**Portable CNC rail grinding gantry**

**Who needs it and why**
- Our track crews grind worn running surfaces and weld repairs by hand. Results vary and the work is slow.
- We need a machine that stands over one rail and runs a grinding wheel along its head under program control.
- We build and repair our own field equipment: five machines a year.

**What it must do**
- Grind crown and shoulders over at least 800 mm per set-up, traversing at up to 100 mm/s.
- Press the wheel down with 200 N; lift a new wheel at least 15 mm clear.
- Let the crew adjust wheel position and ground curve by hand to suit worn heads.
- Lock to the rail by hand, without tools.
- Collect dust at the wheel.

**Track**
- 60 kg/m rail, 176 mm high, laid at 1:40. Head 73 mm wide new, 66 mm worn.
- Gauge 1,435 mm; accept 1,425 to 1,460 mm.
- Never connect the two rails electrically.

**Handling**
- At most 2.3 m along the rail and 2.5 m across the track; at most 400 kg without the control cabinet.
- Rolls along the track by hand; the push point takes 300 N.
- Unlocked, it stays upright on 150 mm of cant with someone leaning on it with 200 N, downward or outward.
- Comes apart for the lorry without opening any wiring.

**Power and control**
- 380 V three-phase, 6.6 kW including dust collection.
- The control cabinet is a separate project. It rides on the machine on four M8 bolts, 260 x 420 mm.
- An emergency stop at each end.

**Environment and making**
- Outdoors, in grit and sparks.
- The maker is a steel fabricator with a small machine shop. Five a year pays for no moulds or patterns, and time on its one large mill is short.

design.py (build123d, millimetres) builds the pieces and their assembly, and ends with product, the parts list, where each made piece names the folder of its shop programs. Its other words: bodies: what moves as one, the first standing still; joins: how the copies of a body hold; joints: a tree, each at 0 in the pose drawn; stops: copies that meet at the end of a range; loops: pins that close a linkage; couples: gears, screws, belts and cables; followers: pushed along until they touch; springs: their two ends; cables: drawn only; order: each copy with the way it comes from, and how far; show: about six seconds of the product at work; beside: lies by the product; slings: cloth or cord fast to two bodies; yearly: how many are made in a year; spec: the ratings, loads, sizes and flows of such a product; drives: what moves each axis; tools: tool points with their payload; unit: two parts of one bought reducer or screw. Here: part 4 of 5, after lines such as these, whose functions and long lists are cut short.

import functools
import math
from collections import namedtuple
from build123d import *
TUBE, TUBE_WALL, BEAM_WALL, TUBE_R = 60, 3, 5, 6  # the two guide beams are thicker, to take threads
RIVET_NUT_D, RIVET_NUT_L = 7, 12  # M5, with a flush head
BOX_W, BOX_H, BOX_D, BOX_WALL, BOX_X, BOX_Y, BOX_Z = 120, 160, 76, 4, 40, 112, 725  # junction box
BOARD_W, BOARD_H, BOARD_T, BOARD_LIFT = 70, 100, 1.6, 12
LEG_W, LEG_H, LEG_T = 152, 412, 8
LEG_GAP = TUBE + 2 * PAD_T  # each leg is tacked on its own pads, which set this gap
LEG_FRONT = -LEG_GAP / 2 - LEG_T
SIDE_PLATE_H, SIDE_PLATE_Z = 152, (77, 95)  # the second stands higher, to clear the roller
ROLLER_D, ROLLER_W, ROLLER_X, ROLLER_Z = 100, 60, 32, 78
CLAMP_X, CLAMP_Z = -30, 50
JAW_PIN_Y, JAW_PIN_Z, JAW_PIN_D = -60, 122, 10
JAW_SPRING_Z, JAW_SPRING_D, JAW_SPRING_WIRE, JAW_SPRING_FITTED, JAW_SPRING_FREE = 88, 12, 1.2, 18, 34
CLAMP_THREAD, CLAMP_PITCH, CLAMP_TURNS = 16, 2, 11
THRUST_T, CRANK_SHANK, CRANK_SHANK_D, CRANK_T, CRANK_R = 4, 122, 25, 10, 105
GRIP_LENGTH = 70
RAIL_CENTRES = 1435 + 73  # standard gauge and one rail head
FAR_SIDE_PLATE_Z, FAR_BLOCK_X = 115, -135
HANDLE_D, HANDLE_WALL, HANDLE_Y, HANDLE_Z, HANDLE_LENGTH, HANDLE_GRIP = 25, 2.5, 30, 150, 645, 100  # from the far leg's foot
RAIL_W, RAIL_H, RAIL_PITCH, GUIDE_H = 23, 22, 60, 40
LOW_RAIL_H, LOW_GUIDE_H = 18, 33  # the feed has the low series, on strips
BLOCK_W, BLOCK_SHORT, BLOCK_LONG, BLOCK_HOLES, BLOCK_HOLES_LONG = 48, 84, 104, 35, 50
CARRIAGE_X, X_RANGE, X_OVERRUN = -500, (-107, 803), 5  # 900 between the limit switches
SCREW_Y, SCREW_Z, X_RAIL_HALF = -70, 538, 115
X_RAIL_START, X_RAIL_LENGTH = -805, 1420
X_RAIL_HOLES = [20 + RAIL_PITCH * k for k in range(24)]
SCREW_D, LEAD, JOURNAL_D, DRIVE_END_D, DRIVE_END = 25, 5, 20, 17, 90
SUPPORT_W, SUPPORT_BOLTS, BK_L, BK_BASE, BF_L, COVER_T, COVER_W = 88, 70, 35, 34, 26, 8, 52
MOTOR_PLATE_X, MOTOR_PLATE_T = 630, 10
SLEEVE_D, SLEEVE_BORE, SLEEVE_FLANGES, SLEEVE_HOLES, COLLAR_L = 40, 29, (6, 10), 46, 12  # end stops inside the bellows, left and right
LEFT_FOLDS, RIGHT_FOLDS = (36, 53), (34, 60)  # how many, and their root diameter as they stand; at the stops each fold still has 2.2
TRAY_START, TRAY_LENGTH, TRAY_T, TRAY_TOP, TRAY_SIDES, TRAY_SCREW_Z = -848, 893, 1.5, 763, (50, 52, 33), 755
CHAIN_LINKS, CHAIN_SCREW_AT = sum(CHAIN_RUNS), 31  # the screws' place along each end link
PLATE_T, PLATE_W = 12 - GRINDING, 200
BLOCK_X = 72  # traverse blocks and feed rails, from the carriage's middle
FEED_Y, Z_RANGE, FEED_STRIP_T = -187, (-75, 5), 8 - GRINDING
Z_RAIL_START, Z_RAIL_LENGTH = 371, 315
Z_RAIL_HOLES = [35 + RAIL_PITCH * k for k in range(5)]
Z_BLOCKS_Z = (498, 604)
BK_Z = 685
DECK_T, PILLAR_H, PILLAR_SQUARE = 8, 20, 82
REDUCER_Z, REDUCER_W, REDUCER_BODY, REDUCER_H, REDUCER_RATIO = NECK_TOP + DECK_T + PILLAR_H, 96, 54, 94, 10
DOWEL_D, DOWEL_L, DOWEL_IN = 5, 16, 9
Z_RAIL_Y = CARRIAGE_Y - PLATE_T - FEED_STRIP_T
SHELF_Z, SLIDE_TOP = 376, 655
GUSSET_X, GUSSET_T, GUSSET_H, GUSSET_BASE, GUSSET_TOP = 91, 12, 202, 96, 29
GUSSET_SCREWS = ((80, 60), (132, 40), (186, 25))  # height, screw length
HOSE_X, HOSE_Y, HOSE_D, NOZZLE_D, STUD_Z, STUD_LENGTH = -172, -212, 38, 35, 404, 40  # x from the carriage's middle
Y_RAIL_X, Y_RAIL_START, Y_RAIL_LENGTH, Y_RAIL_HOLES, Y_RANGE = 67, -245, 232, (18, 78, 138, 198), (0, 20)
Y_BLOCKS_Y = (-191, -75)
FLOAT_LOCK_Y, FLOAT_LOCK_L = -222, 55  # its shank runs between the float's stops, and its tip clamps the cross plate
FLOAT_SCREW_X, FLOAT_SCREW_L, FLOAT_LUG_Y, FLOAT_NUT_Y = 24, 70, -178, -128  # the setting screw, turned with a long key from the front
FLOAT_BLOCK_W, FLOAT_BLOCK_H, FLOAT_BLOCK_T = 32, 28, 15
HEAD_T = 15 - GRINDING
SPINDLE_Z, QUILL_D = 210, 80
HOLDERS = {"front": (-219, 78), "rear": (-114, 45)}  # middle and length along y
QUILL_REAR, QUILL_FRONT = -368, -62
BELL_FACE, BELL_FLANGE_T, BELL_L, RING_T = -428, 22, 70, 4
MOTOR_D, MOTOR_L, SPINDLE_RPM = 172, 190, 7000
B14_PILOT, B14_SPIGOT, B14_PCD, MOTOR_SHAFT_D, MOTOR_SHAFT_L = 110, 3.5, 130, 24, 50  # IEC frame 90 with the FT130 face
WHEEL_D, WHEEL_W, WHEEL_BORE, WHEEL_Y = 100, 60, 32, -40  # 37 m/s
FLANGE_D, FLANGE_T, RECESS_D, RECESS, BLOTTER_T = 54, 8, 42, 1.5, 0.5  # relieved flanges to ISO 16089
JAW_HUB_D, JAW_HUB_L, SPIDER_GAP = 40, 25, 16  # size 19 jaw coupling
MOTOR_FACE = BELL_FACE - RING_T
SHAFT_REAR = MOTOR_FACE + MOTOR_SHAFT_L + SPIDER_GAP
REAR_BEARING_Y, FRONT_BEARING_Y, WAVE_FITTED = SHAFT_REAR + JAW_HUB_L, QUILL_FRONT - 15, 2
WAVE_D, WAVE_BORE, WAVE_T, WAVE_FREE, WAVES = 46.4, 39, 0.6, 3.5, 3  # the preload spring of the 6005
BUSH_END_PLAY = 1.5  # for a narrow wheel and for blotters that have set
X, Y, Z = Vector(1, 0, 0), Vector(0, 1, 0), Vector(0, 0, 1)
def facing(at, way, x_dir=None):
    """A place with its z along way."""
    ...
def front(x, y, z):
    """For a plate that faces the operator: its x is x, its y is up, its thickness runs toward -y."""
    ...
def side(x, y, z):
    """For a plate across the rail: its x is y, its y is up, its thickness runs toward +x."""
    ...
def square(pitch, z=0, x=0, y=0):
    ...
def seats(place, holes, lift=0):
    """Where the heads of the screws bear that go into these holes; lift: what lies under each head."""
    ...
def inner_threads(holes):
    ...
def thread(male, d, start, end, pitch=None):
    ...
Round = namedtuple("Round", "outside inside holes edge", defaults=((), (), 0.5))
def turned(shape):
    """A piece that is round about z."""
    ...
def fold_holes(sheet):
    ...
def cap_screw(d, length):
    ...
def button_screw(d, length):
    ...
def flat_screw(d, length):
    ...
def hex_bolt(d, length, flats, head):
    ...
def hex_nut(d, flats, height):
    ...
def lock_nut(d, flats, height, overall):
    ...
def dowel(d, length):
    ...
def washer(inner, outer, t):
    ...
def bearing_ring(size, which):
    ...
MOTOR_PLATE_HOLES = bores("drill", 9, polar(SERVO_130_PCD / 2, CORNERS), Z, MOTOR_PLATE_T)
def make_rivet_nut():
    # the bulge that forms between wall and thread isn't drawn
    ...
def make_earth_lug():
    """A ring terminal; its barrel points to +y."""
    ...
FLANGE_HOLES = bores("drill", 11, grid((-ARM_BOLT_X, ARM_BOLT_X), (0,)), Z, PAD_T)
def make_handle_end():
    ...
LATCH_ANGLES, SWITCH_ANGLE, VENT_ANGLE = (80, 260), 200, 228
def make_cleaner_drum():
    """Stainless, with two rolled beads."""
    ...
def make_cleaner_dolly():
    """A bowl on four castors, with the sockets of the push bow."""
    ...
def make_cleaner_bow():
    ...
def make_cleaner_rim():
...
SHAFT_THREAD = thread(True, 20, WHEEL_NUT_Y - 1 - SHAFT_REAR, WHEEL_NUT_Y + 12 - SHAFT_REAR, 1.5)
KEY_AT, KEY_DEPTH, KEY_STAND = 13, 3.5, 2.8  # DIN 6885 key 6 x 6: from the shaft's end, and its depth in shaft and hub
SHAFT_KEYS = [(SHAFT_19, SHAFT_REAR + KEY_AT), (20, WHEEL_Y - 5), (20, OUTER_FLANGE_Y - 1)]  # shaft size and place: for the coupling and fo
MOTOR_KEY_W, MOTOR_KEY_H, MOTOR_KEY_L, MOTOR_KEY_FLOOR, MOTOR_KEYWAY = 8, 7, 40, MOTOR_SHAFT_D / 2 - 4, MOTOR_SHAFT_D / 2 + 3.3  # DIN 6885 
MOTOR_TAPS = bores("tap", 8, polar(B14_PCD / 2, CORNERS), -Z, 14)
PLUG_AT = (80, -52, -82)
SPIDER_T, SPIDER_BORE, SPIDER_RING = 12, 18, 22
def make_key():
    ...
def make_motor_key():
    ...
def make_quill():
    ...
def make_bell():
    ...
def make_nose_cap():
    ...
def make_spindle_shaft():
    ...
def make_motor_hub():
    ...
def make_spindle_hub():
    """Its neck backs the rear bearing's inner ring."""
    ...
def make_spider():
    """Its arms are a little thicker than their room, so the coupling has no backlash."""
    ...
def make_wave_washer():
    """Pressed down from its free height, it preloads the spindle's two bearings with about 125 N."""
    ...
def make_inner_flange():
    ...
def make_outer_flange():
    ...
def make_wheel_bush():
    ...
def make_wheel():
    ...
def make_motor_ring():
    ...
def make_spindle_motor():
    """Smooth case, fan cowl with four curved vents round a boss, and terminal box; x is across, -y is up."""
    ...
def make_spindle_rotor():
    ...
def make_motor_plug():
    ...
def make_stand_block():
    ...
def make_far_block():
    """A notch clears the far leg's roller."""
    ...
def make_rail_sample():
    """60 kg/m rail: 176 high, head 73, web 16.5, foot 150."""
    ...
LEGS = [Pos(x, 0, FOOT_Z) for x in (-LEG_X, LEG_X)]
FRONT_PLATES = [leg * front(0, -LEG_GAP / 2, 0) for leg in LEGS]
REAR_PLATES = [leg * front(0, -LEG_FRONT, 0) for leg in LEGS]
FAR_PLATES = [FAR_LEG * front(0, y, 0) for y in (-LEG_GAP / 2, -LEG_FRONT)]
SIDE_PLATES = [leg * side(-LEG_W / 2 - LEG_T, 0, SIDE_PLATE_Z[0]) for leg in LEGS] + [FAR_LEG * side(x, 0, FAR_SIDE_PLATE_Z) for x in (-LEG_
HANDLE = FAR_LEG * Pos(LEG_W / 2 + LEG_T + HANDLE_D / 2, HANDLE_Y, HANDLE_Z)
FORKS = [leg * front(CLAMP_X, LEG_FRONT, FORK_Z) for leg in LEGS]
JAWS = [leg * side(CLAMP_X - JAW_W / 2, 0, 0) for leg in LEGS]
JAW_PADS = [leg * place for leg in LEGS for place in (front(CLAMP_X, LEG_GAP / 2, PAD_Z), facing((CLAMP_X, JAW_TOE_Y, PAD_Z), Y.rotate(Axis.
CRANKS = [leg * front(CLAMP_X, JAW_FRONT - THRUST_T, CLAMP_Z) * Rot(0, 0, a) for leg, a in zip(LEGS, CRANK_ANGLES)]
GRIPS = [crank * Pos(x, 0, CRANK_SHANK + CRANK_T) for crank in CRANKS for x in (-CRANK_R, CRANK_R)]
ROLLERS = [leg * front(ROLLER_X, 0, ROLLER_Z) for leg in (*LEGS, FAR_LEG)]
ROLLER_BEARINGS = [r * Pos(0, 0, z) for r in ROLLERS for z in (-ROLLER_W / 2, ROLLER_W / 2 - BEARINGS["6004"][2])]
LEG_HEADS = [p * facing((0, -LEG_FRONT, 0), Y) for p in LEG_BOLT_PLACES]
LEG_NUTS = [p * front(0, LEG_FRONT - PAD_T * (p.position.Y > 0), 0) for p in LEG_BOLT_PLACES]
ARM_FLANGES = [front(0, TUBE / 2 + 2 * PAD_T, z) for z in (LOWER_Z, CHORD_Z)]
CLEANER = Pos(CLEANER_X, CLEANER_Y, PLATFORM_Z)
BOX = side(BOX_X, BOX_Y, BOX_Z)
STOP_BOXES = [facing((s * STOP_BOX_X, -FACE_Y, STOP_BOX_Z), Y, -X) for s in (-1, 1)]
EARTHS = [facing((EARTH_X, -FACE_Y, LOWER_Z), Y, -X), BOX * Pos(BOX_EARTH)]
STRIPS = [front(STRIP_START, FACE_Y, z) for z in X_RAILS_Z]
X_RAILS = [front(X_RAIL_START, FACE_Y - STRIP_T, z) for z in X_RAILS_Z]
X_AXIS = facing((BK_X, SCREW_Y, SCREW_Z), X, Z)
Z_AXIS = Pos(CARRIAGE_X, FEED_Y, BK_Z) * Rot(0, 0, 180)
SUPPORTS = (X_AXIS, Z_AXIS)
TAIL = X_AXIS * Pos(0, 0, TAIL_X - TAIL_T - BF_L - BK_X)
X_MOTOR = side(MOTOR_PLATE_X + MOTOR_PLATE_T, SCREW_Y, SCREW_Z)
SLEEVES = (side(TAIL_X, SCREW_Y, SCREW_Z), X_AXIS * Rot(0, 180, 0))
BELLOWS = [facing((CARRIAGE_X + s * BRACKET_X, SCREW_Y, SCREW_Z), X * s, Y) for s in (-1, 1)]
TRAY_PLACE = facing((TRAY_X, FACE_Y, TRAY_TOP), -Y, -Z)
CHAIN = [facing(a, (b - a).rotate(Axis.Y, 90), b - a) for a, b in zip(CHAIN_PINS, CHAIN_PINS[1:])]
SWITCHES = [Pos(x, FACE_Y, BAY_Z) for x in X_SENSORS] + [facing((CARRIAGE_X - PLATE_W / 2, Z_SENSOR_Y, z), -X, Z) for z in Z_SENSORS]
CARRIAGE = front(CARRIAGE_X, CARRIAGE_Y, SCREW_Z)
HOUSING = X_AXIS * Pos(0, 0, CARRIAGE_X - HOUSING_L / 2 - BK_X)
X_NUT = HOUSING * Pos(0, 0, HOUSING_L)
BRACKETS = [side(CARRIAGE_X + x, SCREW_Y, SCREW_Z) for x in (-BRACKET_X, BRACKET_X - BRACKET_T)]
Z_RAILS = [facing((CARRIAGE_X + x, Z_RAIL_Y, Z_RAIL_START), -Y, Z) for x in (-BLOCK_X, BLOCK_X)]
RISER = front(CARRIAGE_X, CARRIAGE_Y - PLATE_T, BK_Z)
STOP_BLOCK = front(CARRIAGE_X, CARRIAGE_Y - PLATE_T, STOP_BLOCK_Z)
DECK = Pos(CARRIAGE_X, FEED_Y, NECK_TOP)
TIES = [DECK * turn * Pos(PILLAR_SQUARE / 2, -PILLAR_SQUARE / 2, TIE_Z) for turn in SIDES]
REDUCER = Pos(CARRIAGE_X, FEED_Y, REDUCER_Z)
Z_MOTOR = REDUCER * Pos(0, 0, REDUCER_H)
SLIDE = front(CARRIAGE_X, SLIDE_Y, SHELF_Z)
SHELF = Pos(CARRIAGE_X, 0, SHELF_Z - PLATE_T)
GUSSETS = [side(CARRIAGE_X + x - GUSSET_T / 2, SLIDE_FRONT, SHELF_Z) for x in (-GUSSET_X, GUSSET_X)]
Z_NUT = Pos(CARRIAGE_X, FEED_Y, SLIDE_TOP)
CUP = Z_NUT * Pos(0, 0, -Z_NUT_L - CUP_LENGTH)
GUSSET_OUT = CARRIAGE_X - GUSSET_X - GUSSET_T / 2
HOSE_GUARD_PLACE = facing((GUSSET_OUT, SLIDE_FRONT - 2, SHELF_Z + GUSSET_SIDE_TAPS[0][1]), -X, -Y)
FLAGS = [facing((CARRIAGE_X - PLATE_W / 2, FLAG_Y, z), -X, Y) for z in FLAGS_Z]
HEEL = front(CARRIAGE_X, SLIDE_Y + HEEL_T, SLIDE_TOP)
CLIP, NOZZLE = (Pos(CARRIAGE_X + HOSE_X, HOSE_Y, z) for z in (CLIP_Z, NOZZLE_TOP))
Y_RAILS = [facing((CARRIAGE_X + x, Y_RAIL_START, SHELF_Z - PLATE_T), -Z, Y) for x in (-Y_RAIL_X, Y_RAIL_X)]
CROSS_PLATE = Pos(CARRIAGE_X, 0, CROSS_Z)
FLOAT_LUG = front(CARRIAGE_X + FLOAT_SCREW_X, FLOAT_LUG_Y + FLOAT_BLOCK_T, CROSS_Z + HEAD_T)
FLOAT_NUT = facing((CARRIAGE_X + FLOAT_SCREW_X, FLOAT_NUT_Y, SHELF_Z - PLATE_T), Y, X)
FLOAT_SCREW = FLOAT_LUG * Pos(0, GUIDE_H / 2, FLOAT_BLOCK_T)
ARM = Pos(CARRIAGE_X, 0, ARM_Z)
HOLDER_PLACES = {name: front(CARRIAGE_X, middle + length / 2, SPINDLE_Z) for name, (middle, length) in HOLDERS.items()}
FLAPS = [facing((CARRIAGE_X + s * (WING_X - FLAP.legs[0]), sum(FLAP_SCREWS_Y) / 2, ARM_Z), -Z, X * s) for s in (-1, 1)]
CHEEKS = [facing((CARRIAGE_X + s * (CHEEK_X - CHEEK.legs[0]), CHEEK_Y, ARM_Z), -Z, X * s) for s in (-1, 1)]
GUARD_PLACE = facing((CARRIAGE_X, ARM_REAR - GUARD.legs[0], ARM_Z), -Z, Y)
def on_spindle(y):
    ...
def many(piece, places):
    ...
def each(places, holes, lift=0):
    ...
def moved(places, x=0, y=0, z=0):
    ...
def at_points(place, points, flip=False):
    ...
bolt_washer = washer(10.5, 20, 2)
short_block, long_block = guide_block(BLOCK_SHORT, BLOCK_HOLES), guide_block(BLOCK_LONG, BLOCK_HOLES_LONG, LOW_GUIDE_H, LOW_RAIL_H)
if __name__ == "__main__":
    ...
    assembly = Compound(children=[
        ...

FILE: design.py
        HANDLE * Pos(0, 0, HANDLE_LENGTH) * make_handle_end(),  # Handle end-1
        *many(bolt_washer, each(ARM_FLANGES, FLANGE_HOLES)),  # Arm washer
        *many(cap_screw(10, 25), each(ARM_FLANGES, FLANGE_HOLES, 2)),  # Arm screw

        CLEANER * make_cleaner_dolly(),  # Cleaner dolly-1
        CLEANER * make_cleaner_bow(),  # Cleaner bow-1
        CLEANER * make_cleaner_drum(),  # Cleaner drum-1
        CLEANER * make_cleaner_inlet(),  # Cleaner inlet-1
        *many(make_cleaner_latch(), [CLEANER * Rot(0, 0, a) for a in LATCH_ANGLES]),  # Cleaner latch

        CLEANER * make_cleaner_rim(),  # Cleaner rim-1
        CLEANER * make_cleaner_band(),  # Cleaner band-1
        CLEANER * make_cleaner_dome(),  # Cleaner dome-1
        Pos() * make_cleaner_hose(),  # Cleaner hose-1

        *many(make_front_leg_plate(), FRONT_PLATES),  # Front leg plate
        *many(make_rear_leg_plate(), REAR_PLATES),  # Rear leg plate
        *many(make_far_leg_plate(), FAR_PLATES),  # Far leg plate
        *many(make_side_plate(), SIDE_PLATES),  # Side plate
        *many(make_roller_side_plate(), [leg * side(LEG_W / 2, 0, SIDE_PLATE_Z[1]) for leg in LEGS]),  # Roller side plate
        *many(hex_bolt(10, 120, 16, 6.4), moved(LEG_HEADS, z=2)),  # Leg bolt
        *many(bolt_washer, LEG_HEADS + LEG_NUTS),  # Leg washer
        *many(hex_nut(10, 16, 8.4), moved(LEG_NUTS, z=2)),  # Leg nut
        *many(make_clamp_nut(), [leg * facing((CLAMP_X, -LEG_FRONT - CLAMP_NUT_BODY, CLAMP_Z), Y) for leg in LEGS]),  # Clamp nut
        *many(make_fork(), FORKS),  # Fork
        *many(cap_screw(6, 30), each(FORKS, FORK_HOLES[:2])),  # Fork screw
        *many(dowel(6, 28), [leg * front(FORK_DOWEL[0], -LEG_GAP / 2, FORK_DOWEL[1]) for leg in LEGS]),  # Fork dowel
        *many(dowel(JAW_PIN_D, 90), [leg * side(CLAMP_X - 45, JAW_PIN_Y, JAW_PIN_Z) for leg in LEGS]),  # Jaw pin
        *many(make_jaw(), JAWS),  # Jaw
        *many(make_jaw_pad(), JAW_PADS),  # Jaw pad
        *many(flat_screw(4, 10), each(JAW_PADS, JAW_PAD_HOLES)),  # Pad screw
        *many(make_jaw_spring(), [leg * front(CLAMP_X, LEG_FRONT, JAW_SPRING_Z) for leg in LEGS]),  # Jaw spring
        *many(make_clamp_screw(), CRANKS),  # Clamp screw
        *many(make_thrust_washer(), moved(CRANKS, z=-THRUST_T)),  # Thrust washer
        seats(CRANKS[0], KEEPER_TAP)[0] * make_end_washer(),  # End washer-1
        seats(CRANKS[1], KEEPER_TAP)[0] * make_end_washer(),  # End washer-2
        *many(cap_screw(8, 16), each(CRANKS, KEEPER_TAP, END_WASHER_T)),  # Keeper screw
        *many(make_crank_bar(), moved(CRANKS, z=CRANK_SHANK)),  # Crank bar
        *many(make_grip(), moved(GRIPS, z=0.3)),  # Grip
        *many(cap_screw(8, 80), moved(GRIPS, z=GRIP_LENGTH - 8.4)),  # Grip screw
        *many(hex_nut(8, 13, 6.8), moved(GRIPS, z=-CRANK_T - 6.8)),  # Grip nut
        *many(make_roller(), moved(ROLLERS, z=-ROLLER_W / 2)),  # Roller
        *many(bearing_ring("6004", "outer"), ROLLER_BEARINGS),  # Roller outer ring
        *many(bearing_ring("6004", "inner"), ROLLER_BEARINGS),  # Roller inner ring
        *many(make_roller_spacer(), [r * Pos(0, 0, z) for r in ROLLERS for z in (-LEG_GAP / 2, ROLLER_W / 2)]),  # Roller spacer
        *many(make_roller_axle(), moved(ROLLERS, z=LEG_FRONT)),  # Roller axle
        *many(cap_screw(5, 12), each(moved(ROLLERS, z=LEG_FRONT), AXLE_SCREW)),  # Axle screw

        *many(make_guide_strip(), STRIPS),  # Guide strip
        *many(cap_screw(5, 20), each(STRIPS, STRIP_SCREWS)),  # Strip screw
        *many(guide_rail(X_RAIL_LENGTH, X_RAIL_HOLES), X_RAILS),  # Traverse rail
        *many(cap_screw(6, 25), each(X_RAILS, rail_holes(X_RAIL_SCREWED))),  # Traverse rail screw
        *many(short_block, [CARRIAGE * Pos(x, y, -GUIDE_H) * Rot(0, 0, 180 * (x > 0)) for x, y, _ in X_BLOCKS]),  # Traverse block
        X_AXIS * make_traverse_screw(),  # Traverse screw-1
        X_NUT * make_traverse_nut(),  # Traverse nut-1
        *many(make_fixed_support(), SUPPORTS),  # Fixed support
        *many(bearing_ring("7004", "outer"), [s * Pos(0, 0, BK_SHOULDER + z) for s in SUPPORTS for z in (0, BK_BEARING_W)]),  # Thrust outer ring
        *many(bearing_ring("7004", "inner"), [s * Pos(0, 0, BK_SHOULDER + z) for s in SUPPORTS for z in (0, BK_BEARING_W)]),  # Thrust inner ring
        *many(make_support_spacer(), [s * Pos(0, 0, z) for s in SUPPORTS for z in (SCREW_SHOULDER, BK_L - COVER_SPIGOT)]),  # Support spacer
        *many(make_support_cover(), moved(SUPPORTS, z=BK_L)),  # Support cover
        *many(cap_screw(4, 10), each(moved(SUPPORTS, z=BK_L), COVER_SCREWS)),  # Cover screw
        *many(hex_nut(20, 30, 10), moved(SUPPORTS, z=LOCKNUT_AT)),  # Locknut
        *many(cap_screw(6, 55), seats(X_AXIS, BK_BOLTS)),  # Traverse support screw
        TAIL * make_tail_support(),  # Tail support-1
        *many(cap_screw(6, 35), seats(TAIL, BF_BOLTS)),  # Tail screw
        side(TAIL_BEARING_X, SCREW_Y, SCREW_Z) * bearing_ring("6004", "outer"),  # Tail outer ring-1
        side(TAIL_BEARING_X, SCREW_Y, SCREW_Z) * bearing_ring("6004", "inner"),  # Tail inner ring-1
        side(TAIL_BEARING_X - 1.2, SCREW_Y, SCREW_Z) * washer(19, 26, 1.2),  # Circlip-1
        X_AXIS * Pos(0, 0, 61) * make_traverse_coupling(),  # Traverse coupling-1
        X_MOTOR * make_traverse_motor(),  # Traverse motor-1
        X_MOTOR * make_traverse_rotor(),  # Traverse rotor-1
        *many(cap_screw(8, 30), seats(X_MOTOR * Pos(0, 0, -MOTOR_PLATE_T), MOTOR_PLATE_HOLES)),  # Traverse motor screw
        *many(hex_nut(8, 13, 6.8), seats(X_MOTOR, SERVO_130_HOLES)),  # Traverse motor nut
        X_MOTOR * facing((ELBOW_FACE, 0, ELBOWS_Z[0]), -X, Z) * make_elbow_plug(),  # Power plug-1
        X_MOTOR * facing((ELBOW_FACE, 0, ELBOWS_Z[1]), -X, Z) * make_elbow_plug(),  # Encoder plug-1
        SLEEVES[0] * make_stop_sleeve(),  # Stop sleeve-1
        SLEEVES[1] * make_support_sleeve(),  # Support sleeve-1
        *many(make_stop_buffer(), [s * Pos(0, 0, z) for s, z in zip(SLEEVES, STOP_SEATS)]),  # Stop buffer
        *many(cap_screw(5, 12), seats(SLEEVES[0], SLEEVE_SCREWS)),  # Sleeve screw
        *many(cap_screw(5, 55), seats(SLEEVES[1], PILLOW_SCREWS)),  # Pillow screw
        BELLOWS[0] * make_left_bellows(),  # Left bellows-1
        BELLOWS[1] * make_right_bellows(),  # Right bellows-1
        *many(make_cuff_band(), [s * Pos(0, 0, z) for s, z in zip(SLEEVES, SLEEVE_FLANGES)] + BELLOWS),  # Cuff band
        TRAY_PLACE * make_tray(),  # Tray-1
        *many(make_rivet_nut(), seats(TRAY_PLACE, fold_holes(TRAY)[:3], -TRAY_T)),  # Rivet nut
        *many(button_screw(5, 16), seats(TRAY_PLACE, fold_holes(TRAY)[:3])),  # Tray screw
        CHAIN[0] * make_chain_fixed_end(),  # Chain fixed end-1
        *many(make_chain_link(), CHAIN[1:-1]),  # Chain link
        CHAIN[-1] * make_chain_moving_end(),  # Chain moving end-1
        *many(button_screw(4, 10), seats(CHAIN[0], FIXED_END_TAPS, TRAY_T)),  # Chain end screw
        *many(cap_screw(4, 16), seats(DECK, DECK_CHAIN_SCREWS)),  # Chain deck screw
        *many(make_limit_switch(), SWITCHES),  # Limit switch
        *many(cap_screw(3, 22), each(SWITCHES, SENSOR_SCREWS)),  # Switch screw

        CARRIAGE * make_carriage_plate(),  # Carriage plate-1
        *many(cap_screw(6, 12), seats(CARRIAGE, X_BLOCK_SCREWS)),  # Traverse block screw
        HOUSING * make_nut_housing(),  # Nut housing-1
        *many(cap_screw(6, 16), seats(CARRIAGE, HOUSING_SCREWS)),  # Housing screw
        *many(cap_screw(6, 20), seats(X_NUT, X_NUT_HOLES)),  # Traverse nut screw
        *many(make_bellows_bracket(), BRACKETS),  # Bellows bracket
        *many(make_bellows_collar(), BELLOWS),  # Bellows collar
        *many(cap_screw(6, 16), seats(CARRIAGE, BRACKET_SCREWS)),  # Bracket screw
        *many(dowel(DOWEL_D, DOWEL_L), seats(CARRIAGE, CARRIAGE_DOWELS, -DOWEL_IN) + seats(SLIDE, SLIDE_DOWELS, -DOWEL_IN)),  # Dowel
        *many(make_feed_strip(), moved(Z_RAILS, z=-FEED_STRIP_T)),  # Feed strip
        *many(guide_rail(Z_RAIL_LENGTH, Z_RAIL_HOLES, LOW_RAIL_H), Z_RAILS),  # Feed rail
        *many(cap_screw(6, 25), each(Z_RAILS, rail_holes(Z_RAIL_HOLES, LOW_RAIL_H))),  # Feed rail screw
        STOP_BLOCK * make_stop_block(),  # Stop block-1
        *many(cap_screw(8, 40), seats(STOP_BLOCK, STOP_BLOCK_SCREWS)),  # Stop block screw
        RISER * make_riser(),  # Riser-1
        *many(cap_screw(8, 55), seats(RISER, RISER_BOLTS)),  # Riser screw
        Pos(CARRIAGE_X, BUFFER_Y, BK_Z) * make_buffer(),  # Buffer-1
        *many(cap_screw(6, 55), seats(Z_AXIS, BK_BOLTS)),  # Feed support screw
        Z_AXIS * make_feed_screw(),  # Feed screw-1
        Z_AXIS * Pos(0, 0, 60) * make_feed_coupling(),  # Feed coupling-1
        DECK * make_deck(),  # Deck-1
        *many(cap_screw(6, 20), seats(DECK, DECK_SCREWS)),  # Deck screw
        *many(make_pillar(), at_points(DECK, square(PILLAR_SQUARE, DECK_T))),  # Pillar
        *many(cap_screw(6, 16), seats(DECK, PILLAR_SCREWS)),  # Pillar screw
        *many(make_cable_tie(), TIES),  # Cable tie
        DECK * Pos(0, 0, DECK_T) * make_pilot_ring(),  # Pilot ring-1
        REDUCER * make_reducer(),  # Reducer-1
        REDUCER * make_reducer_output(),  # Reducer output-1
        REDUCER * make_reducer_input(),  # Reducer input-1
        *many(cap_screw(6, 65), seats(REDUCER, REDUCER_BOLTS)),  # Reducer screw
        Z_MOTOR * make_feed_motor(),  # Feed motor-1
        Z_MOTOR * make_feed_rotor(),  # Feed rotor-1
        Z_MOTOR * Pos(0, 0, SERVO_80_L) * make_encoder_cap(),  # Encoder cap-1
        *many(cap_screw(5, 16), seats(Z_MOTOR, SERVO_80_HOLES)),  # Feed motor screw

        *many(long_block, [facing((CARRIAGE_X + x, Z_RAIL_Y, z), -Y, Z * s) for x in (-BLOCK_X, BLOCK_X) for z, s in zip(Z_BLOCKS_Z, (1, -1))]),  # Feed block
        SLIDE * make_slide_back(),  # Slide back-1
        *many(cap_screw(6, 12), seats(SLIDE, Z_BLOCK_SCREWS)),  # Feed block screw
        *many(cap_screw(8, 10), seats(SLIDE, STOP_SCREW_TAP)),  # Feed stop screw
        HEEL * make_heel(),  # Heel-1
        *many(cap_screw(10, 20), seats(HEEL, HEEL_SCREWS)),  # Heel screw
        SHELF * make_shelf(),  # Shelf-1
        *many(cap_screw(6, 20), seats(SHELF, SHELF_BACK_SCREWS)),  # Shelf screw
        *many(make_gusset(), GUSSETS),  # Gusset
        *many(cap_screw(6, 16), seats(SHELF, SHELF_GUSSET_SCREWS)),  # Gusset foot screw
        *many(cap_screw(5, GUSSET_SCREWS[0][1]), each(GUSSETS, GUSSET_BACK_SCREWS[:1])),  # Low gusset screw
        *many(cap_screw(5, GUSSET_SCREWS[1][1]), each(GUSSETS, GUSSET_BACK_SCREWS[1:2])),  # Middle gusset screw
        *many(cap_screw(5, GUSSET_SCREWS[2][1]), each(GUSSETS, GUSSET_BACK_SCREWS[2:])),  # High gusset screw
        Z_NUT * make_nut_plate(),  # Nut plate-1
        *many(cap_screw(6, 25), seats(Z_NUT, NUT_PLATE_SCREWS)),  # Nut plate screw
        Z_NUT * make_feed_nut(),  # Feed nut-1
        *many(make_deflector(), seats(Z_NUT, DEFLECTOR_SEATS)),  # Deflector
        *many(cap_screw(6, 30), seats(Z_NUT, Z_NUT_HOLES)),  # Feed nut screw
        CUP * make_screw_cup(),  # Screw cup-1
        *many(button_screw(3, 6), seats(CUP, CUP_SCREWS)),  # Cup screw
        *many(make_flag(), FLAGS),  # Flag
        *many(button_screw(3, 8), each(FLAGS, fold_holes(FLAG))),  # Flag screw
        HOSE_GUARD_PLACE * make_hose_guard(),  # Hose guard-1
        *many(cap_screw(4, 12), seats(HOSE_GUARD_PLACE, fold_holes(HOSE_GUARD)) + seats(GUSSETS[1] * Pos(0, 0, GUSSET_T), CONTACT_SCREWS)),  # Gusset side screw
        GUSSETS[1] * Pos(0, 0, GUSSET_T) * make_contact_sensor(),  # Contact sensor-1
        facing((GUSSET_OUT, HOSE_Y, STUD_Z), -X) * make_hose_stud(),  # Hose stud-1
        CLIP * make_hose_clip(),  # Hose clip-1
        facing((GUSSET_OUT - STUD_LENGTH - 3, HOSE_Y, STUD_Z), -X) * button_screw(6, 12),  # Clip screw-1
        CLIP * make_hose(),  # Hose-1
        NOZZLE * make_nozzle(),  # Nozzle-1

        *many(guide_rail(Y_RAIL_LENGTH, Y_RAIL_HOLES), Y_RAILS),  # Cross rail
        *many(cap_screw(6, 20), each(Y_RAILS, rail_holes(Y_RAIL_SCREWED))),  # Cross rail screw
        *many(cap_screw(8, FLOAT_LOCK_L), seats(SHELF, FLOAT_LOCK_TAP, FLOAT_LOCK_L - PLATE_T - GUIDE_H)),  # Float lock screw
        *many(short_block, [facing((CARRIAGE_X + x, y, SHELF_Z - PLATE_T), -Z, Y * (1 if y == Y_BLOCKS_Y[0] else -1)) for x, y, _ in Y_BLOCKS]),  # Cross block
        CROSS_PLATE * make_cross_plate(),  # Cross plate-1
        *many(cap_screw(6, 16), seats(CROSS_PLATE, Y_BLOCK_SCREWS)),  # Cross block screw
        *many(cap_screw(6, 30), seats(CROSS_PLATE, FLOAT_STOPS, 16)),  # Float stop
        *many(hex_nut(6, 10, 5.2), seats(CROSS_PLATE, FLOAT_STOPS)),  # Float stop nut
        FLOAT_LUG * make_float_lug(),  # Float lug-1
        FLOAT_NUT * make_float_nut(),  # Float nut-1
        *many(cap_screw(5, 35), each((FLOAT_LUG, FLOAT_NUT), FLOAT_BLOCK_SCREWS)),  # Float block screw
        FLOAT_SCREW * cap_screw(8, FLOAT_SCREW_L),  # Float screw-1
        FLOAT_SCREW * Pos(0, 0, -FLOAT_BLOCK_T - 0.1) * Rot(180, 0, 0) * lock_nut(8, 13, 6.8, 9.2),  # Float screw nut-1
        *many(cap_screw(6, 10), seats(CROSS_PLATE, RIM_SCREWS)),  # Rim screw
        CROSS_PLATE * Pos(0, 0, 0.1) * make_pivot_bush(),  # Pivot bush-1
        ARM * make_swivel_arm(),  # Swivel arm-1
        ARM * make_pivot(),  # Pivot-1
        ARM * Pos(0, 0, -END_WASHER_T) * make_end_washer(),  # End washer-3
        ARM * Pos(0, 0, -END_WASHER_T) * Rot(180, 0, 0) * cap_screw(8, 20),  # Pivot screw-1
        *many(bolt_washer, seats(ARM, LOCK_TAPS, HEAD_T)),  # Lock washer
        *many(cap_screw(10, 30), seats(ARM, LOCK_TAPS, HEAD_T + 2)),  # Lock screw
        HOLDER_PLACES["front"] * make_front_holder(),  # Front holder-1
        HOLDER_PLACES["rear"] * make_rear_holder(),  # Rear holder-1
        *many(cap_screw(8, 20), seats(ARM, HOLDER_SCREWS)),  # Holder screw
        *many(cap_screw(6, 30), [s for name, (_, length) in HOLDERS.items() for s in seats(HOLDER_PLACES[name], pinch_screws(length))]),  # Pinch screw
        *many(make_flap(), FLAPS),  # Flap
        GUARD_PLACE * make_wheel_guard(),  # Wheel guard-1
        *many(make_guard_cheek(), CHEEKS),  # Guard cheek
        *many(button_screw(5, 12), each(FLAPS, fold_holes(FLAP)) + seats(GUARD_PLACE, fold_holes(GUARD)) + each(CHEEKS, fold_holes(CHEEK)[:2])),  # Guard screw

        on_spindle(QUILL_REAR) * make_quill(),  # Quill-1
        on_spindle(SHAFT_REAR) * make_spindle_shaft(),  # Spindle shaft-1

        on_spindle(FRONT_BEARING_Y) * bearing_ring("6205", "outer"),  # Nose outer ring-1
        on_spindle(FRONT_BEARING_Y) * bearing_ring("6205", "inner"),  # Nose inner ring-1
        on_spindle(REAR_BEARING_Y) * bearing_ring("6005", "outer"),  # Rear outer ring-1
        on_spindle(REAR_BEARING_Y) * bearing_ring("6005", "inner"),  # Rear inner ring-1
        on_spindle(QUILL_REAR + REAR_SEAT - WAVE_FITTED) * make_wave_washer(),  # Wave washer-1
        on_spindle(QUILL_FRONT) * make_nose_cap(),  # Nose cap-1
        on_spindle(QUILL_FRONT + 4) * turned(Round([(45.2, 0, 7)], [(32, 0, 2), (36, 2, 7)], edge=0.3)),  # Lip seal-1
        *many(cap_screw(5, 16), seats(on_spindle(QUILL_FRONT), CAP_SCREWS)),  # Nose screw
        on_spindle(QUILL_FRONT) * make_inner_flange(),  # Inner flange-1
        on_spindle(WHEEL_Y - BLOTTER_T - RECESS + BUSH_END_PLAY / 2) * make_wheel_bush(),  # Wheel bush-1
        *many(washer(WHEEL_BORE + 0.5, FLANGE_D + 2, BLOTTER_T), [on_spindle(y) for y in (WHEEL_Y - BLOTTER_T, WHEEL_Y + WHEEL_W)]),  # Blotter
        on_spindle(WHEEL_Y) * make_wheel(),  # Wheel-1
        on_spindle(OUTER_FLANGE_Y) * make_outer_flange(),  # Outer flange-1
        on_spindle(WHEEL_NUT_Y) * hex_nut(20, 30, 10),  # Wheel nut-1
        *many(make_key(), [on_spindle(y) * Pos(d / 2 - KEY_DEPTH, 0, 0) for d, y in SHAFT_KEYS]),  # Key
        facing((CARRIAGE_X, REAR_BEARING_Y, SPINDLE_Z), -Y, X) * make_spindle_hub(),  # Spindle hub-1
        on_spindle(SHAFT_REAR - (SPIDER_GAP + SPIDER_T) / 2) * make_spider(),  # Spider-1
        on_spindle(MOTOR_FACE + MOTOR_SHAFT_L - JAW_HUB_L) * make_motor_hub(),  # Motor hub-1
        on_spindle(MOTOR_FACE + MOTOR_SHAFT_L / 2) * Pos(MOTOR_KEY_FLOOR, 0, 0) * make_motor_key(),  # Motor key-1
        on_spindle(BELL_FACE) * make_bell(),  # Bell-1
        *many(cap_screw(6, 25), seats(on_spindle(BELL_FACE), BELL_SCREWS)),  # Bell screw
        on_spindle(MOTOR_FACE) * make_motor_ring(),  # Motor ring-1
        on_spindle(MOTOR_FACE) * make_spindle_motor(),  # Spindle motor-1
        on_spindle(MOTOR_FACE) * make_spindle_rotor(),  # Spindle rotor-1
        *many(cap_screw(8, 35), seats(on_spindle(BELL_FACE), MOTOR_SCREWS)),  # Spindle motor screw
        on_spindle(MOTOR_FACE) * Pos(PLUG_AT[0] + 1.5, PLUG_AT[1] - 1, PLUG_AT[2]) * Rot(180, 0, 0) * make_motor_plug(),  # Motor plug-1

        *many(washer(5.3, 10, 1), EARTHS),  # Earth washer
        *many(make_earth_lug(), moved(EARTHS, z=1)),  # Earth lug
        *many(cap_screw(5, 10), moved(EARTHS, z=2.2)),  # Earth screw
        BOX * make_junction_box(),  # Junction box-1
        *many(button_screw(5, 10), seats(BOX, BOX_MOUNTS)),  # Box screw
        BOX * Pos(BOARD_X, 0, BOARD_LIFT) * make_sensor_board(),  # Sensor board-1
        *many(button_screw(3, 6), at_points(BOX * Pos(BOARD_X, 0, BOARD_LIFT + BOARD_T), BOARD_POINTS)),  # Board screw
        *many(make_cable_entry(), [BOX * e for e in ENTRIES_ON_BOX]),  # Cable entry
        BOX * SOCKET_ON_BOX * make_main_socket(),  # Main socket-1
        BOX * Pos(0, 0, BOX_D) * make_lid_gasket(),  # Lid gasket-1
        BOX * Pos(0, 0, LID_Z) * make_box_lid(),  # Box lid-1
        BOX * Pos(0, 0, LID_Z) * make_box_window(),  # Box window-1
        *many(cap_screw(4, 12), at_points(BOX * SOCKET_ON_BOX * Pos(0, 0, 4), SOCKET_POINTS) + at_points(BOX * Pos(0, 0, LID_T), LID_POINTS)),  # Box cover screw
        *many(make_stop_box(), STOP_BOXES),  # Stop box
        *many(make_stop_button(), [b * BUTTON_ON_BOX for b in STOP_BOXES]),  # Stop button
        *many(cap_screw(4, 12), each(STOP_BOXES, STOP_BOX_MOUNTS)),  # Stop box screw

        *many(make_stand_block(), [Pos(-963, 115, 0), Pos(868, 90, 0)]),  # Stand block
        Pos(FAR_BLOCK_X, RAIL_CENTRES - 36, 0) * make_far_block(),  # Far block-1
        Pos(265, 207, 0) * make_rail_sample(),  # Rail sample-1
    ])


# ================================================================ product
CREAM, ZINC, STEEL, BLACK, GREEN = "#e9e4c4 paint", "zinc steel", "steel", "blackened steel", "#4f7d3e paint"
S235, S355, C45 = "mild steel S235", "structural steel S355", "steel C45"


def copies(text):
    """Names from a list such as "Jaw-1, Pad screw-3..4"."""
    names = []
    for item in text.split(","):
        name, _, numbers = item.strip().rpartition("-")
        first, _, last = numbers.partition("..")
        names += [f"{name}-{k}" for k in range(int(first), int(last or first) + 1)]
    return names


def made(names, material, finish, **more):
    return {name: {"folder": name.lower().replace(" ", "_"), "material": material, "finish": finish, **more} for name in names.split(", ")}


def standard(size, names, finish=ZINC):
    return {name: {"bought": size, "finish": finish} for name in names.split(", ")}


def unit(name, finish, grams, material="steel", **more):
    return {"bought": name, "finish": finish, "material": material, "grams": grams, **more}


def joined(kind, *pairs):
    """Each pair is "copies | copies": one to one, or one to many."""
    joins = []
    for pair in pairs:
        a, b = (copies(text) for text in pair.split("|"))
        joins += [[p, q, kind] for p, q in zip(a * len(b) if len(a) == 1 else a, b)]
    return joins


def put(text, way=Z, travel=60, **more):
    return {"put": [text] if text.startswith("@") else copies(text), "from": way, "travel": travel, **more}


def group(name, first, *steps):
    return {"group": name, "steps": [{"put": copies(first)}, *steps]}


def hinge(name, on, at, axis, **more):
    return {"name": name, "type": "hinge", "on": on, "moves": name, "at": at, "axis": axis, **more}


def slide(name, on, moves, at, axis, span, **more):
    return {"name": name, "type": "slide", "on": on, "moves": moves, "at": at, "axis": axis, "range": span, **more}


def cable(d, *runs):
    """Runs are (body, points)."""
    points = [(body, Vector(p)) for body, run in runs for p in run]
    ways = [(points[min(k + 1, len(points) - 1)][1] - p).normalized() if not k else (p - points[k - 1][1]).normalized() for k, (_, p) in enumerate(points)]
    ways = [(a + b).normalized() for a, b in zip(ways, ways[1:] + ways[-1:])]
    return {"d": d, "finish": "black rubber", "through": [[body, p, way] for (body, p), way in zip(points, ways)]}


def plain(value, digits=3):
    if isinstance(value, dict):
        return {key: plain(v, 6 if key == "ratio" else digits) for key, v in value.items()}
    if isinstance(value, (list, tuple, Vector)):
        return [plain(v, digits) for v in value]
    return round(value, digits) + 0 if isinstance(value, float) else value


X_GUIDE, Z_GUIDE, Y_GUIDE = (f"size 25 profile guide, {length} long, with two blocks" for length in (X_RAIL_LENGTH, Z_RAIL_LENGTH, Y_RAIL_LENGTH))
X_SCREW, Z_SCREW = "ball screw 25 x 5 with flanged nut, ends machined", "ball screw 25 x 5 with preloaded double nut, end machined"
X_SERVO, Z_SERVO = "AC servo motor 130 mm, 220 V 1 kW 4.8 N m, with encoder and thermal protector", "AC servo motor 80 mm, 220 V 750 W 2.4 N m, with encoder, thermal protector and 24 V brake"
GEARBOX = f"planetary reducer {REDUCER_RATIO}:1 with input clamp hub"
INDUCTION = f"inverter induction motor, frame 90 B14, fan cooled, 380 V 120 Hz 3.6 kW {SPINDLE_RPM} rpm, with key, thermal protector and flying plug"
DRAG_CHAIN = "drag chain 28 x 35, radius 60, with end links"
THRUST_BEARING, TAIL_BEARING, FIXED_UNIT = "angular contact bearing 7004 2RS", "ball bearing 6004 2RS", "BK20 ball screw support"
STOP_BUTTON = "emergency stop station IP66, two break contacts, with gland"
ENCLOSURE = "die-cast enclosure 160 x 120 x 80, IP66, with ears, gasket, window and earth boss, openings cut by its maker"
VACUUM = "drum vacuum cleaner 30 l, 220 V 1.2 kW, double insulated, with spark trap"

PIECES = {
    **made("Lower beam, Upper beam, End post, Lower upright, Support upright, Upper upright, Slope, Top chord, Front pad, Rear pad, Pad spacer, Support pad, "
           "Motor plate, Bottom lug, Top lug, Arm post, Arm beam, Arm strut, Strut post, Tube cap, Arm flange, "
           "Bearer, Cleaner platform, Cabinet platform, End panel, Box bracket", S235, CREAM),
    **made("Tail plate", S355, CREAM),
    **made("Guide strip", S235, STEEL),
    **made("Peg sleeve", S235, CREAM, threads=[thread(False, 12, 0, TUBE)]),
    **made("Peg", C45, ZINC, threads=[thread(True, 12, -20, -3)]),
    **made("Front leg plate, Rear leg plate, Far leg plate, Jaw, Push handle, Carriage plate", S355, ZINC),
    **made("Side plate, Roller side plate, Leg spacer, Handle end, Fork, Crank bar, Roller spacer, Feed strip, Bellows collar, Nut housing, Bellows bracket, Float lug, "
           "Riser, Stop block, Deck, Pillar, Slide back, Heel, Shelf, Gusset, Nut plate, Flag, Hose guard, Cross plate, Swivel arm, Wheel guard, Guard cheek", S235, ZINC),
    **made("Float nut", S235, ZINC, threads=inner_threads(FLOAT_NUT_HOLES)),
    **made("End washer", C45, ZINC),
    **made("Clamp nut", "phosphor bronze", "bronze", threads=[thread(False, CLAMP_THREAD, 0, CLAMP_NUT_L)]),
    **made("Clamp screw", S355, ZINC, threads=[thread(True, CLAMP_THREAD, -CLAMP_REACH, -CLAMP_THREAD_END)]),
    **made("Hose stud", C45, ZINC, threads=[thread(True, 8, -11, -2.5)]),
    **made("Thrust washer, Pivot bush", "phosphor bronze", "bronze"),
    **made("Jaw pad", "brass C360", "brass"),
    **made("Jaw spring", "spring steel", STEEL),
    **made("Grip, Stop sleeve, Support sleeve", "acetal (POM)", "black plastic"),
    **made("Roller", "acetal (POM)", "white plastic"),
    **made("Roller axle, Pivot, Inner flange, Outer flange, Wheel bush, Nose cap, Pilot ring", C45, STEEL),
    **made("Screw cup", C45, "#6f6f6c steel"),
    **made("Quill, Bell", C45, "#77705f steel"),
    **made("Front holder, Rear holder", S235, "#8c8a84 steel"),
    **made("Spindle shaft", "alloy steel 42CrMo4", STEEL, threads=[SHAFT_THREAD]),
    **made("Tray", "steel DC01", "#7d7f86 paint"),
    **made("Flap", "steel DC01", "#a9ae9a paint"),
    **made("Nozzle", S235, "black paint"),
    **made("Motor ring", "phenolic laminate", "#4a1512 plastic"),
    **made("Sensor board", "FR4", "green plastic"),

    # machine screws are class 10.9 and go in with medium threadlocker, but for the float's screws, swivel locks, pinch screws and earth screws
    **standard("ISO4762 M3x22", "Switch screw"),
    **standard("ISO4762 M4x10", "Cover screw", BLACK),
    **standard("ISO4762 M4x12", "Gusset side screw, Box cover screw, Stop box screw"),
    **standard("ISO4762 M4x16", "Chain deck screw"),
    **standard("ISO4762 M5x10", "Earth screw"),
    **standard("ISO4762 M5x12", "Sleeve screw, Axle screw", BLACK),
    **standard("ISO4762 M5x16", "Feed motor screw, Nose screw"),
    **standard("ISO4762 M5x20", "Strip screw"),
    **standard("ISO4762 M5x35", "Float block screw"),
    **standard("ISO4762 M5x55", "Pillow screw", BLACK),
    **{f"{name} gusset screw": {"bought": f"ISO4762 M5x{length}", "finish": ZINC} for name, (_, length) in zip(("Low", "Middle", "High"), GUSSET_SCREWS)},
    **standard("ISO4762 M6x10", "Rim screw"),
    **standard("ISO4762 M6x12", "Traverse block screw, Feed block screw"),
    **standard("ISO4762 M6x16", "Housing screw, Bracket screw, Pillar screw, Gusset foot screw, Cross block screw"),
    **standard("ISO4762 M6x20", "Traverse nut screw, Deck screw, Shelf screw, Cross rail screw"),
    **standard("ISO4762 M6x25", "Traverse rail screw, Feed rail screw, Nut plate screw, Bell screw"),
    **standard("ISO4762 M6x30", "Fork screw, Feed nut screw, Float stop, Pinch screw"),
    **standard("ISO4762 M6x35", "Tail screw"),
    **standard("ISO4762 M6x55", "Traverse support screw, Feed support screw"),
    **standard("ISO4762 M6x65", "Reducer screw"),
    **standard("ISO4762 M8x10", "Feed stop screw"),
    **standard("ISO4762 M8x16", "Keeper screw"),
    **standard("ISO4762 M8x20", "Pivot screw, Holder screw"),
    **standard("ISO4762 M8x30", "Traverse motor screw"),
    **standard("ISO4762 M8x35", "Spindle motor screw"),
    **standard("ISO4762 M8x40", "Stop block screw"),
    **standard("ISO4762 M8x55", "Riser screw"),
    **standard("ISO4762 M8x80", "Grip screw"),
    **standard("ISO4762 M10x20", "Heel screw"),
    **standard("ISO4762 M10x25", "Arm screw"),
    **standard("ISO4762 M10x30", "Lock screw"),
    **standard("ISO7380 M3x6", "Cup screw, Board screw"),
    **standard("ISO7380 M3x8", "Flag screw"),
    **standard("ISO7380 M4x10", "Chain end screw"),
    **standard("ISO7380 M5x10", "Box screw"),
    **standard("ISO7380 M5x12", "Guard screw"),
    **standard("ISO7380 M5x16", "Tray screw"),
    **standard("ISO7380 M6x12", "Clip screw"),
    **standard("ISO10642 M4x10", "Pad screw"),
    **standard("ISO4017 M10x120", "Leg bolt"),
    **standard("ISO4032 M6", "Float stop nut"),
    **standard("ISO4032 M8", "Grip nut, Traverse motor nut"),
    **standard("ISO4032 M10", "Leg nut"),
    **standard("ISO4035 M20x1.5", "Wheel nut"),
    **standard("ISO7040 M8", "Float screw nut"),
    **standard("ISO7089 M10", "Arm washer, Leg washer, Lock washer"),
    **standard("ISO2338 5x16", "Dowel", STEEL),
    **standard("ISO2338 6x28", "Fork dowel", STEEL),
    **standard("ISO2338 10x90", "Jaw pin", STEEL),
    # all bearings are sealed on both sides and greased for life
    **standard("BEARING 6004", "Roller outer ring, Roller inner ring", STEEL),
    **standard("BEARING 6005", "Rear outer ring, Rear inner ring", STEEL),
    **standard("BEARING 6205", "Nose outer ring, Nose inner ring", STEEL),

    "Traverse rail": unit(X_GUIDE, "#6f6f6c steel", 4560),
    "Traverse block": unit(X_GUIDE, BLACK, 510, threads=inner_threads(block_holes(BLOCK_HOLES))),
    "Feed rail": unit(Z_GUIDE, STEEL, 840),
    "Feed block": unit(Z_GUIDE, BLACK, 500, threads=inner_threads(block_holes(BLOCK_HOLES_LONG, LOW_GUIDE_H))),
    "Cross rail": unit(Y_GUIDE, STEEL, 745),
    "Cross block": unit(Y_GUIDE, BLACK, 510, threads=inner_threads(block_holes(BLOCK_HOLES))),
    "Traverse screw": unit(X_SCREW, STEEL, 5100, threads=LOCKNUT_THREAD),
    "Traverse nut": unit(X_SCREW, STEEL, 380),
    "Feed screw": unit(Z_SCREW, STEEL, 930, threads=LOCKNUT_THREAD),
    "Feed nut": unit(Z_SCREW, STEEL, 950, threads=inner_threads(CUP_TAPS)),
    "Deflector": unit(Z_SCREW, "orange plastic", 1, "PA6"),
    "Fixed support": unit(FIXED_UNIT, BLACK, 820, threads=inner_threads(BK_TAPS)),
    "Support cover": unit(FIXED_UNIT, BLACK, 95),
    "Locknut": unit("ball screw locknut M20 x 1, with locking set screw", BLACK, 36, threads=[thread(False, JOURNAL_D, 0, 10, 1)]),
    "Support spacer": unit("BK20 spacer collar", STEEL, 20),
    "Thrust outer ring": unit(THRUST_BEARING, STEEL, 45),
    "Thrust inner ring": unit(THRUST_BEARING, STEEL, 25),
    "Tail outer ring": unit(TAIL_BEARING, STEEL, 45),
    "Tail inner ring": unit(TAIL_BEARING, STEEL, 25),
    "Tail support": unit("BF20 ball screw support", BLACK, 600),
    "Circlip": unit("circlip DIN 471 20 x 1.2", BLACK, 2),
    "Traverse coupling": unit("disc coupling 68 x 66 with clamp hubs, bores 17 and 22", "black paint", 560, "aluminium"),
    "Feed coupling": unit("disc coupling 52 x 68 with friction torque limiter set to 1.6 N m, clamp hubs, bores 17 and 19", "black paint", 340, "aluminium"),
    "Motor hub": unit("jaw coupling hub size 19, bore 24 with keyway and set screw", STEEL, 170),
    "Spindle hub": unit("jaw coupling hub size 19, bore 19 with keyway and set screw", STEEL, 140),
    "Spider": unit("backlash-free jaw coupling spider size 19, 92 Shore A, 10 N m", "orange plastic", 7, "TPU"),
    "Wave washer": unit(f"wave spring washer for a 47 mm bearing, {WAVES} waves, {WAVE_T} thick, free height {WAVE_FREE}, 125 N at {WAVE_FITTED}", BLACK, 1.8, "spring steel", flexible=True),
    "Traverse motor": unit(X_SERVO, "black paint", 4400, "aluminium", threads=[{**PLUG_THREAD, "male": True, "from": (ELBOW_FACE, 0, z), "to": (ELBOW_FACE - 14, 0, z)} for z in ELBOWS_Z]),
    "Traverse rotor": unit(X_SERVO, STEEL, 1900),
    "Power plug": unit("28 mm elbow plug with coupling nut, 4 poles, keyed", "#3d4a2a paint", 110, "aluminium", threads=[PLUG_THREAD]),
    "Encoder plug": unit("28 mm elbow plug with coupling nut, 15 poles, keyed", "#3d4a2a paint", 110, "aluminium", threads=[PLUG_THREAD]),
    "Feed motor": unit(Z_SERVO, "#8f9193 paint", 2500, "aluminium"),
    "Feed rotor": unit(Z_SERVO, STEEL, 850),
    "Encoder cap": unit(Z_SERVO, "black plastic", 250, "PA6"),
    "Reducer": unit(GEARBOX, "#8b8a85 paint", 2300, "aluminium", threads=inner_threads(REDUCER_TAPS)),
    "Reducer output": unit(GEARBOX, STEEL, 1000),
    "Reducer input": unit(GEARBOX, STEEL, 250),
    "Spindle motor": unit(INDUCTION, GREEN, 12500, threads=inner_threads(MOTOR_TAPS)),
    "Spindle rotor": unit(INDUCTION, STEEL, 4200),
    "Motor key": unit(INDUCTION, STEEL, 17),
    "Motor plug": unit(INDUCTION, "#b9ad8c nickel", 90, "brass"),  # it hangs on the motor's own lead, and is tied to the case
    "Left bellows": unit(f"wrap-round screw bellows 78 x 42 with cuffs, coated fabric 0.4, {LEFT_FOLDS[0]} folds, 86 shut, 1100 extended", "black fabric", 140, "fabric"),
    "Right bellows": unit(f"wrap-round screw bellows 78 x 42 with cuffs, coated fabric 0.4, {RIGHT_FOLDS[0]} folds, 82 shut, 1040 extended", "black fabric", 130, "fabric"),
    "Cuff band": unit("open ear clamp, 4.6 wide, for 52 mm", BLACK, 4, "stainless steel 304", flexible=True),
    "Chain link": unit(DRAG_CHAIN, "black plastic", 22, "PA6"),
    "Chain fixed end": unit(DRAG_CHAIN, "black plastic", 26, "PA6", threads=inner_threads(FIXED_END_TAPS)),
    "Chain moving end": unit(DRAG_CHAIN, "black plastic", 30, "PA6", threads=inner_threads(MOVING_END_TAPS)),
    "Limit switch": unit("inductive switch 17 x 17, range 5 mm, PNP break contact, 24 V 10 mA", "black plastic", 25, "PBT-GF30"),
    "Contact sensor": unit("vibration switch, PNP, 24 V 20 mA", "black paint", 160, "aluminium"),
    "Stop buffer": unit("rubber buffer ring 40 x 33 x 10, 90 Shore A", "black rubber", 7, "rubber NBR"),
    "Buffer": unit("rubber buffer 15 x 5 with M4 stud", "black rubber", 3, "rubber", threads=[thread(True, 4, 0, 8)]),
    "Hose": unit("ribbed suction hose 38 mm with cuff and spigot", "black rubber", 220, "rubber"),
    "Cleaner hose": unit("spark-proof suction hose 38 mm, coated glass fabric on a wire helix, with two cuffs, 1.3 m", "black fabric", 520, "fabric"),
    "Cleaner dolly": unit(VACUUM, "black plastic", 2200, "PP"),
    "Cleaner bow": unit(VACUUM, "#55575a paint", 1100),
    "Cleaner drum": unit(VACUUM, "chrome", 3600, "stainless steel 304"),
    "Cleaner inlet": unit(VACUUM, "black plastic", 120, "PP"),
    "Cleaner latch": unit(VACUUM, "chrome", 60, "stainless steel 304"),
    "Cleaner rim": unit(VACUUM, "black plastic", 900, "PP"),
    "Cleaner band": unit(VACUUM, "#e8561c plastic", 2800, "PP"),
    "Cleaner dome": unit(VACUUM, "black plastic", 900, "PP"),
    "Cable tie": unit("cable tie 4 x 100", "white plastic", 0.6, "PA6", flexible=True),
    "Hose clip": unit("T-bolt hose clamp 44 mm with bracket", "stainless steel", 70, "stainless steel 304"),
    "Lip seal": unit("shaft seal 32 x 45 x 7, FKM", "black rubber", 8, "rubber FKM"),
    "Key": unit("parallel key DIN 6885 A 6 x 6 x 22", STEEL, 6),
    "Wheel": unit("form wheel 100 x 60 x 32, resin-bonded corundum, 50 m/s, supplied formed to the 60 kg/m crown at 1:40", "#6b5a55 stone", 900, "corundum"),
    "Blotter": unit("wheel blotter 56 x 32 x 0.5", "#c9b98f paint", 1, "card"),
    "Float screw": unit(f"socket cap screw M8 x {FLOAT_SCREW_L}, threaded to the head", ZINC, 32, threads=[thread(True, 8, -FLOAT_SCREW_L, -2)]),
    "Float lock screw": unit(f"socket cap screw M8 x {FLOAT_LOCK_L}, threaded to the head", ZINC, 26, threads=[thread(True, 8, -FLOAT_LOCK_L, -2)]),
    "Earth washer": unit("serrated lock washer DIN 6798 A 5.3", ZINC, 0.4),
    "Rivet nut": unit("blind rivet nut M5 x 12, knurled, flush head", ZINC, 1.6, threads=[thread(False, 5, -RIVET_NUT_L, -TUBE_WALL)]),
    "Earth lug": unit("ring terminal M5 for 10 mm2", ZINC, 4, "copper"),
    "Junction box": unit(ENCLOSURE, "light grey paint", 720, "aluminium", threads=inner_threads(BOX_TAPS)),
    "Lid gasket": unit(ENCLOSURE, "black rubber", 4, "foam"),
    "Box lid": unit(ENCLOSURE, "light grey paint", 130, "aluminium"),
    "Box window": unit(ENCLOSURE, "clear", 70, "glass"),
    "Cable entry": unit("split cable entry grommet 50 mm, seven ways, IP66, conductive for the leads' screens", "black rubber", 20, "rubber EPDM"),
    "Main socket": unit("heavy connector 16 B, bulkhead housing, keyed, male modules 14 x 16 A and 50 x 4 A, earth terminal 10 mm2", "grey paint", 260, "aluminium"),
    "Stop box": unit(STOP_BUTTON, "yellow plastic", 150, "PC"),
    "Stop button": unit(STOP_BUTTON, "red plastic", 30, "PA6"),
    "Stand block": unit("timber baulk 220 x 120, wrapped", "#5f7a35 paint", 7300, "pine", prop=True),  # no part of the machine, which only stands on it when off the track
    "Far block": unit("timber baulk 220 x 158, wrapped", "#5f7a35 paint", 9500, "pine", prop=True),
    "Rail sample": unit("60 kg/m rail, offcut", "#2e2724 paint", 26000, prop=True),
}

LINKS = [f"chain link {k}" for k in range(1, CHAIN_LINKS - 1)]
CHAIN_BODIES = ["frame", *LINKS, "carriage"]
BODIES = {
    "frame": copies("Lower beam-1"),
    "traverse screw": copies("Traverse screw-1, Thrust inner ring-1..2, Support spacer-1..2, Locknut-1, Tail inner ring-1, Circlip-1, Traverse coupling-1, Traverse rotor-1"),
    "carriage": copies("Carriage plate-1, Traverse block-1..4, Traverse block screw-1..16, Traverse nut-1, Nut housing-1, Housing screw-1..4, Traverse nut screw-1..6, "
                       "Bellows bracket-1..2, Bellows collar-1..2, Cuff band-3..4, Bracket screw-1..8, Dowel-1..4, Pilot ring-1, Feed strip-1..2, Chain moving end-1, "
                       "Feed rail-1..2, Feed rail screw-1..10, Stop block-1, Stop block screw-1..2, Riser-1, Riser screw-1..4, Buffer-1, "
                       "Fixed support-2, Thrust outer ring-3..4, Support cover-2, Cover screw-5..8, Feed support screw-1..4, Deck-1, Deck screw-1..3, Pillar-1..4, "
                       "Pillar screw-1..4, Cable tie-1..2, Reducer-1, Reducer screw-1..4, Feed motor-1, Encoder cap-1, Feed motor screw-1..4, Chain deck screw-1..2, Limit switch-4..5, Switch screw-7..10"),
    "feed screw": copies("Feed screw-1, Thrust inner ring-3..4, Support spacer-3..4, Locknut-2, Feed coupling-1, Reducer output-1"),
    "feed rotor": copies("Feed rotor-1, Reducer input-1"),
    "slide": copies("Slide back-1, Feed block-1..4, Feed block screw-1..16, Feed stop screw-1, Shelf-1, Shelf screw-1..4, Gusset-1..2, Gusset foot screw-1..4, Low gusset screw-1..2, "
                    "Middle gusset screw-1..2, High gusset screw-1..2, Nut plate-1, Nut plate screw-1..4, Feed nut-1, Deflector-1..3, Feed nut screw-1..6, Screw cup-1, Cup screw-1..2, "
                    "Heel-1, Heel screw-1..2, Flag-1..2, Flag screw-1..4, Hose guard-1, Gusset side screw-1..4, Contact sensor-1, Hose stud-1, Hose clip-1, Clip screw-1, Hose-1, Nozzle-1, "
                    "Cross rail-1..2, Cross rail screw-1..6, Float lock screw-1, Float nut-1, Float block screw-3..4, Dowel-5..6"),
    "cross slide": copies("Cross plate-1, Cross block-1..4, Cross block screw-1..16, Float stop-1..2, Float stop nut-1..2, Rim screw-1..2, Pivot bush-1, Float lug-1, Float block screw-1..2"),
    "float screw": copies("Float screw-1, Float screw nut-1"),
    "swivel": copies("Swivel arm-1, Pivot-1, End washer-3, Pivot screw-1, Lock washer-1..3, Lock screw-1..3, Front holder-1, Rear holder-1, Holder screw-1..8, Pinch screw-1..4, "
                     "Flap-1..2, Wheel guard-1, Guard cheek-1..2, Guard screw-1..10, Quill-1, Nose outer ring-1, Rear outer ring-1, Wave washer-1, Nose cap-1, Lip seal-1, "
                     "Nose screw-1..4, Bell-1, Bell screw-1..4, Motor ring-1, Spindle motor-1, Spindle motor screw-1..4, Motor plug-1"),
    "spindle": copies("Spindle shaft-1, Nose inner ring-1, Rear inner ring-1, Inner flange-1, Wheel bush-1, Blotter-1..2, Wheel-1, Outer flange-1, Wheel nut-1, Key-1..3, "
                      "Spindle hub-1, Spider-1, Motor hub-1, Motor key-1, Spindle rotor-1"),
    # each grip spins on its screw and each thrust washer floats on its shank; they are listed with their crank
    **{f"crank {k}": copies(f"Clamp screw-{k}, Thrust washer-{k}, End washer-{k}, Keeper screw-{k}, Crank bar-{k}, "
                            f"Grip-{2 * k - 1}..{2 * k}, Grip screw-{2 * k - 1}..{2 * k}, Grip nut-{2 * k - 1}..{2 * k}") for k in (1, 2)},
    **{f"jaw {k}": copies(f"Jaw-{k}, Jaw pad-{2 * k}, Pad screw-{4 * k - 1}..{4 * k}") for k in (1, 2)},
    **{f"roller {k}": copies(f"Roller-{k}, Roller outer ring-{2 * k - 1}..{2 * k}") for k in (1, 2, 3)},
    **{name: [f"Chain link-{k}"] for k, name in enumerate(LINKS, 1)},
}
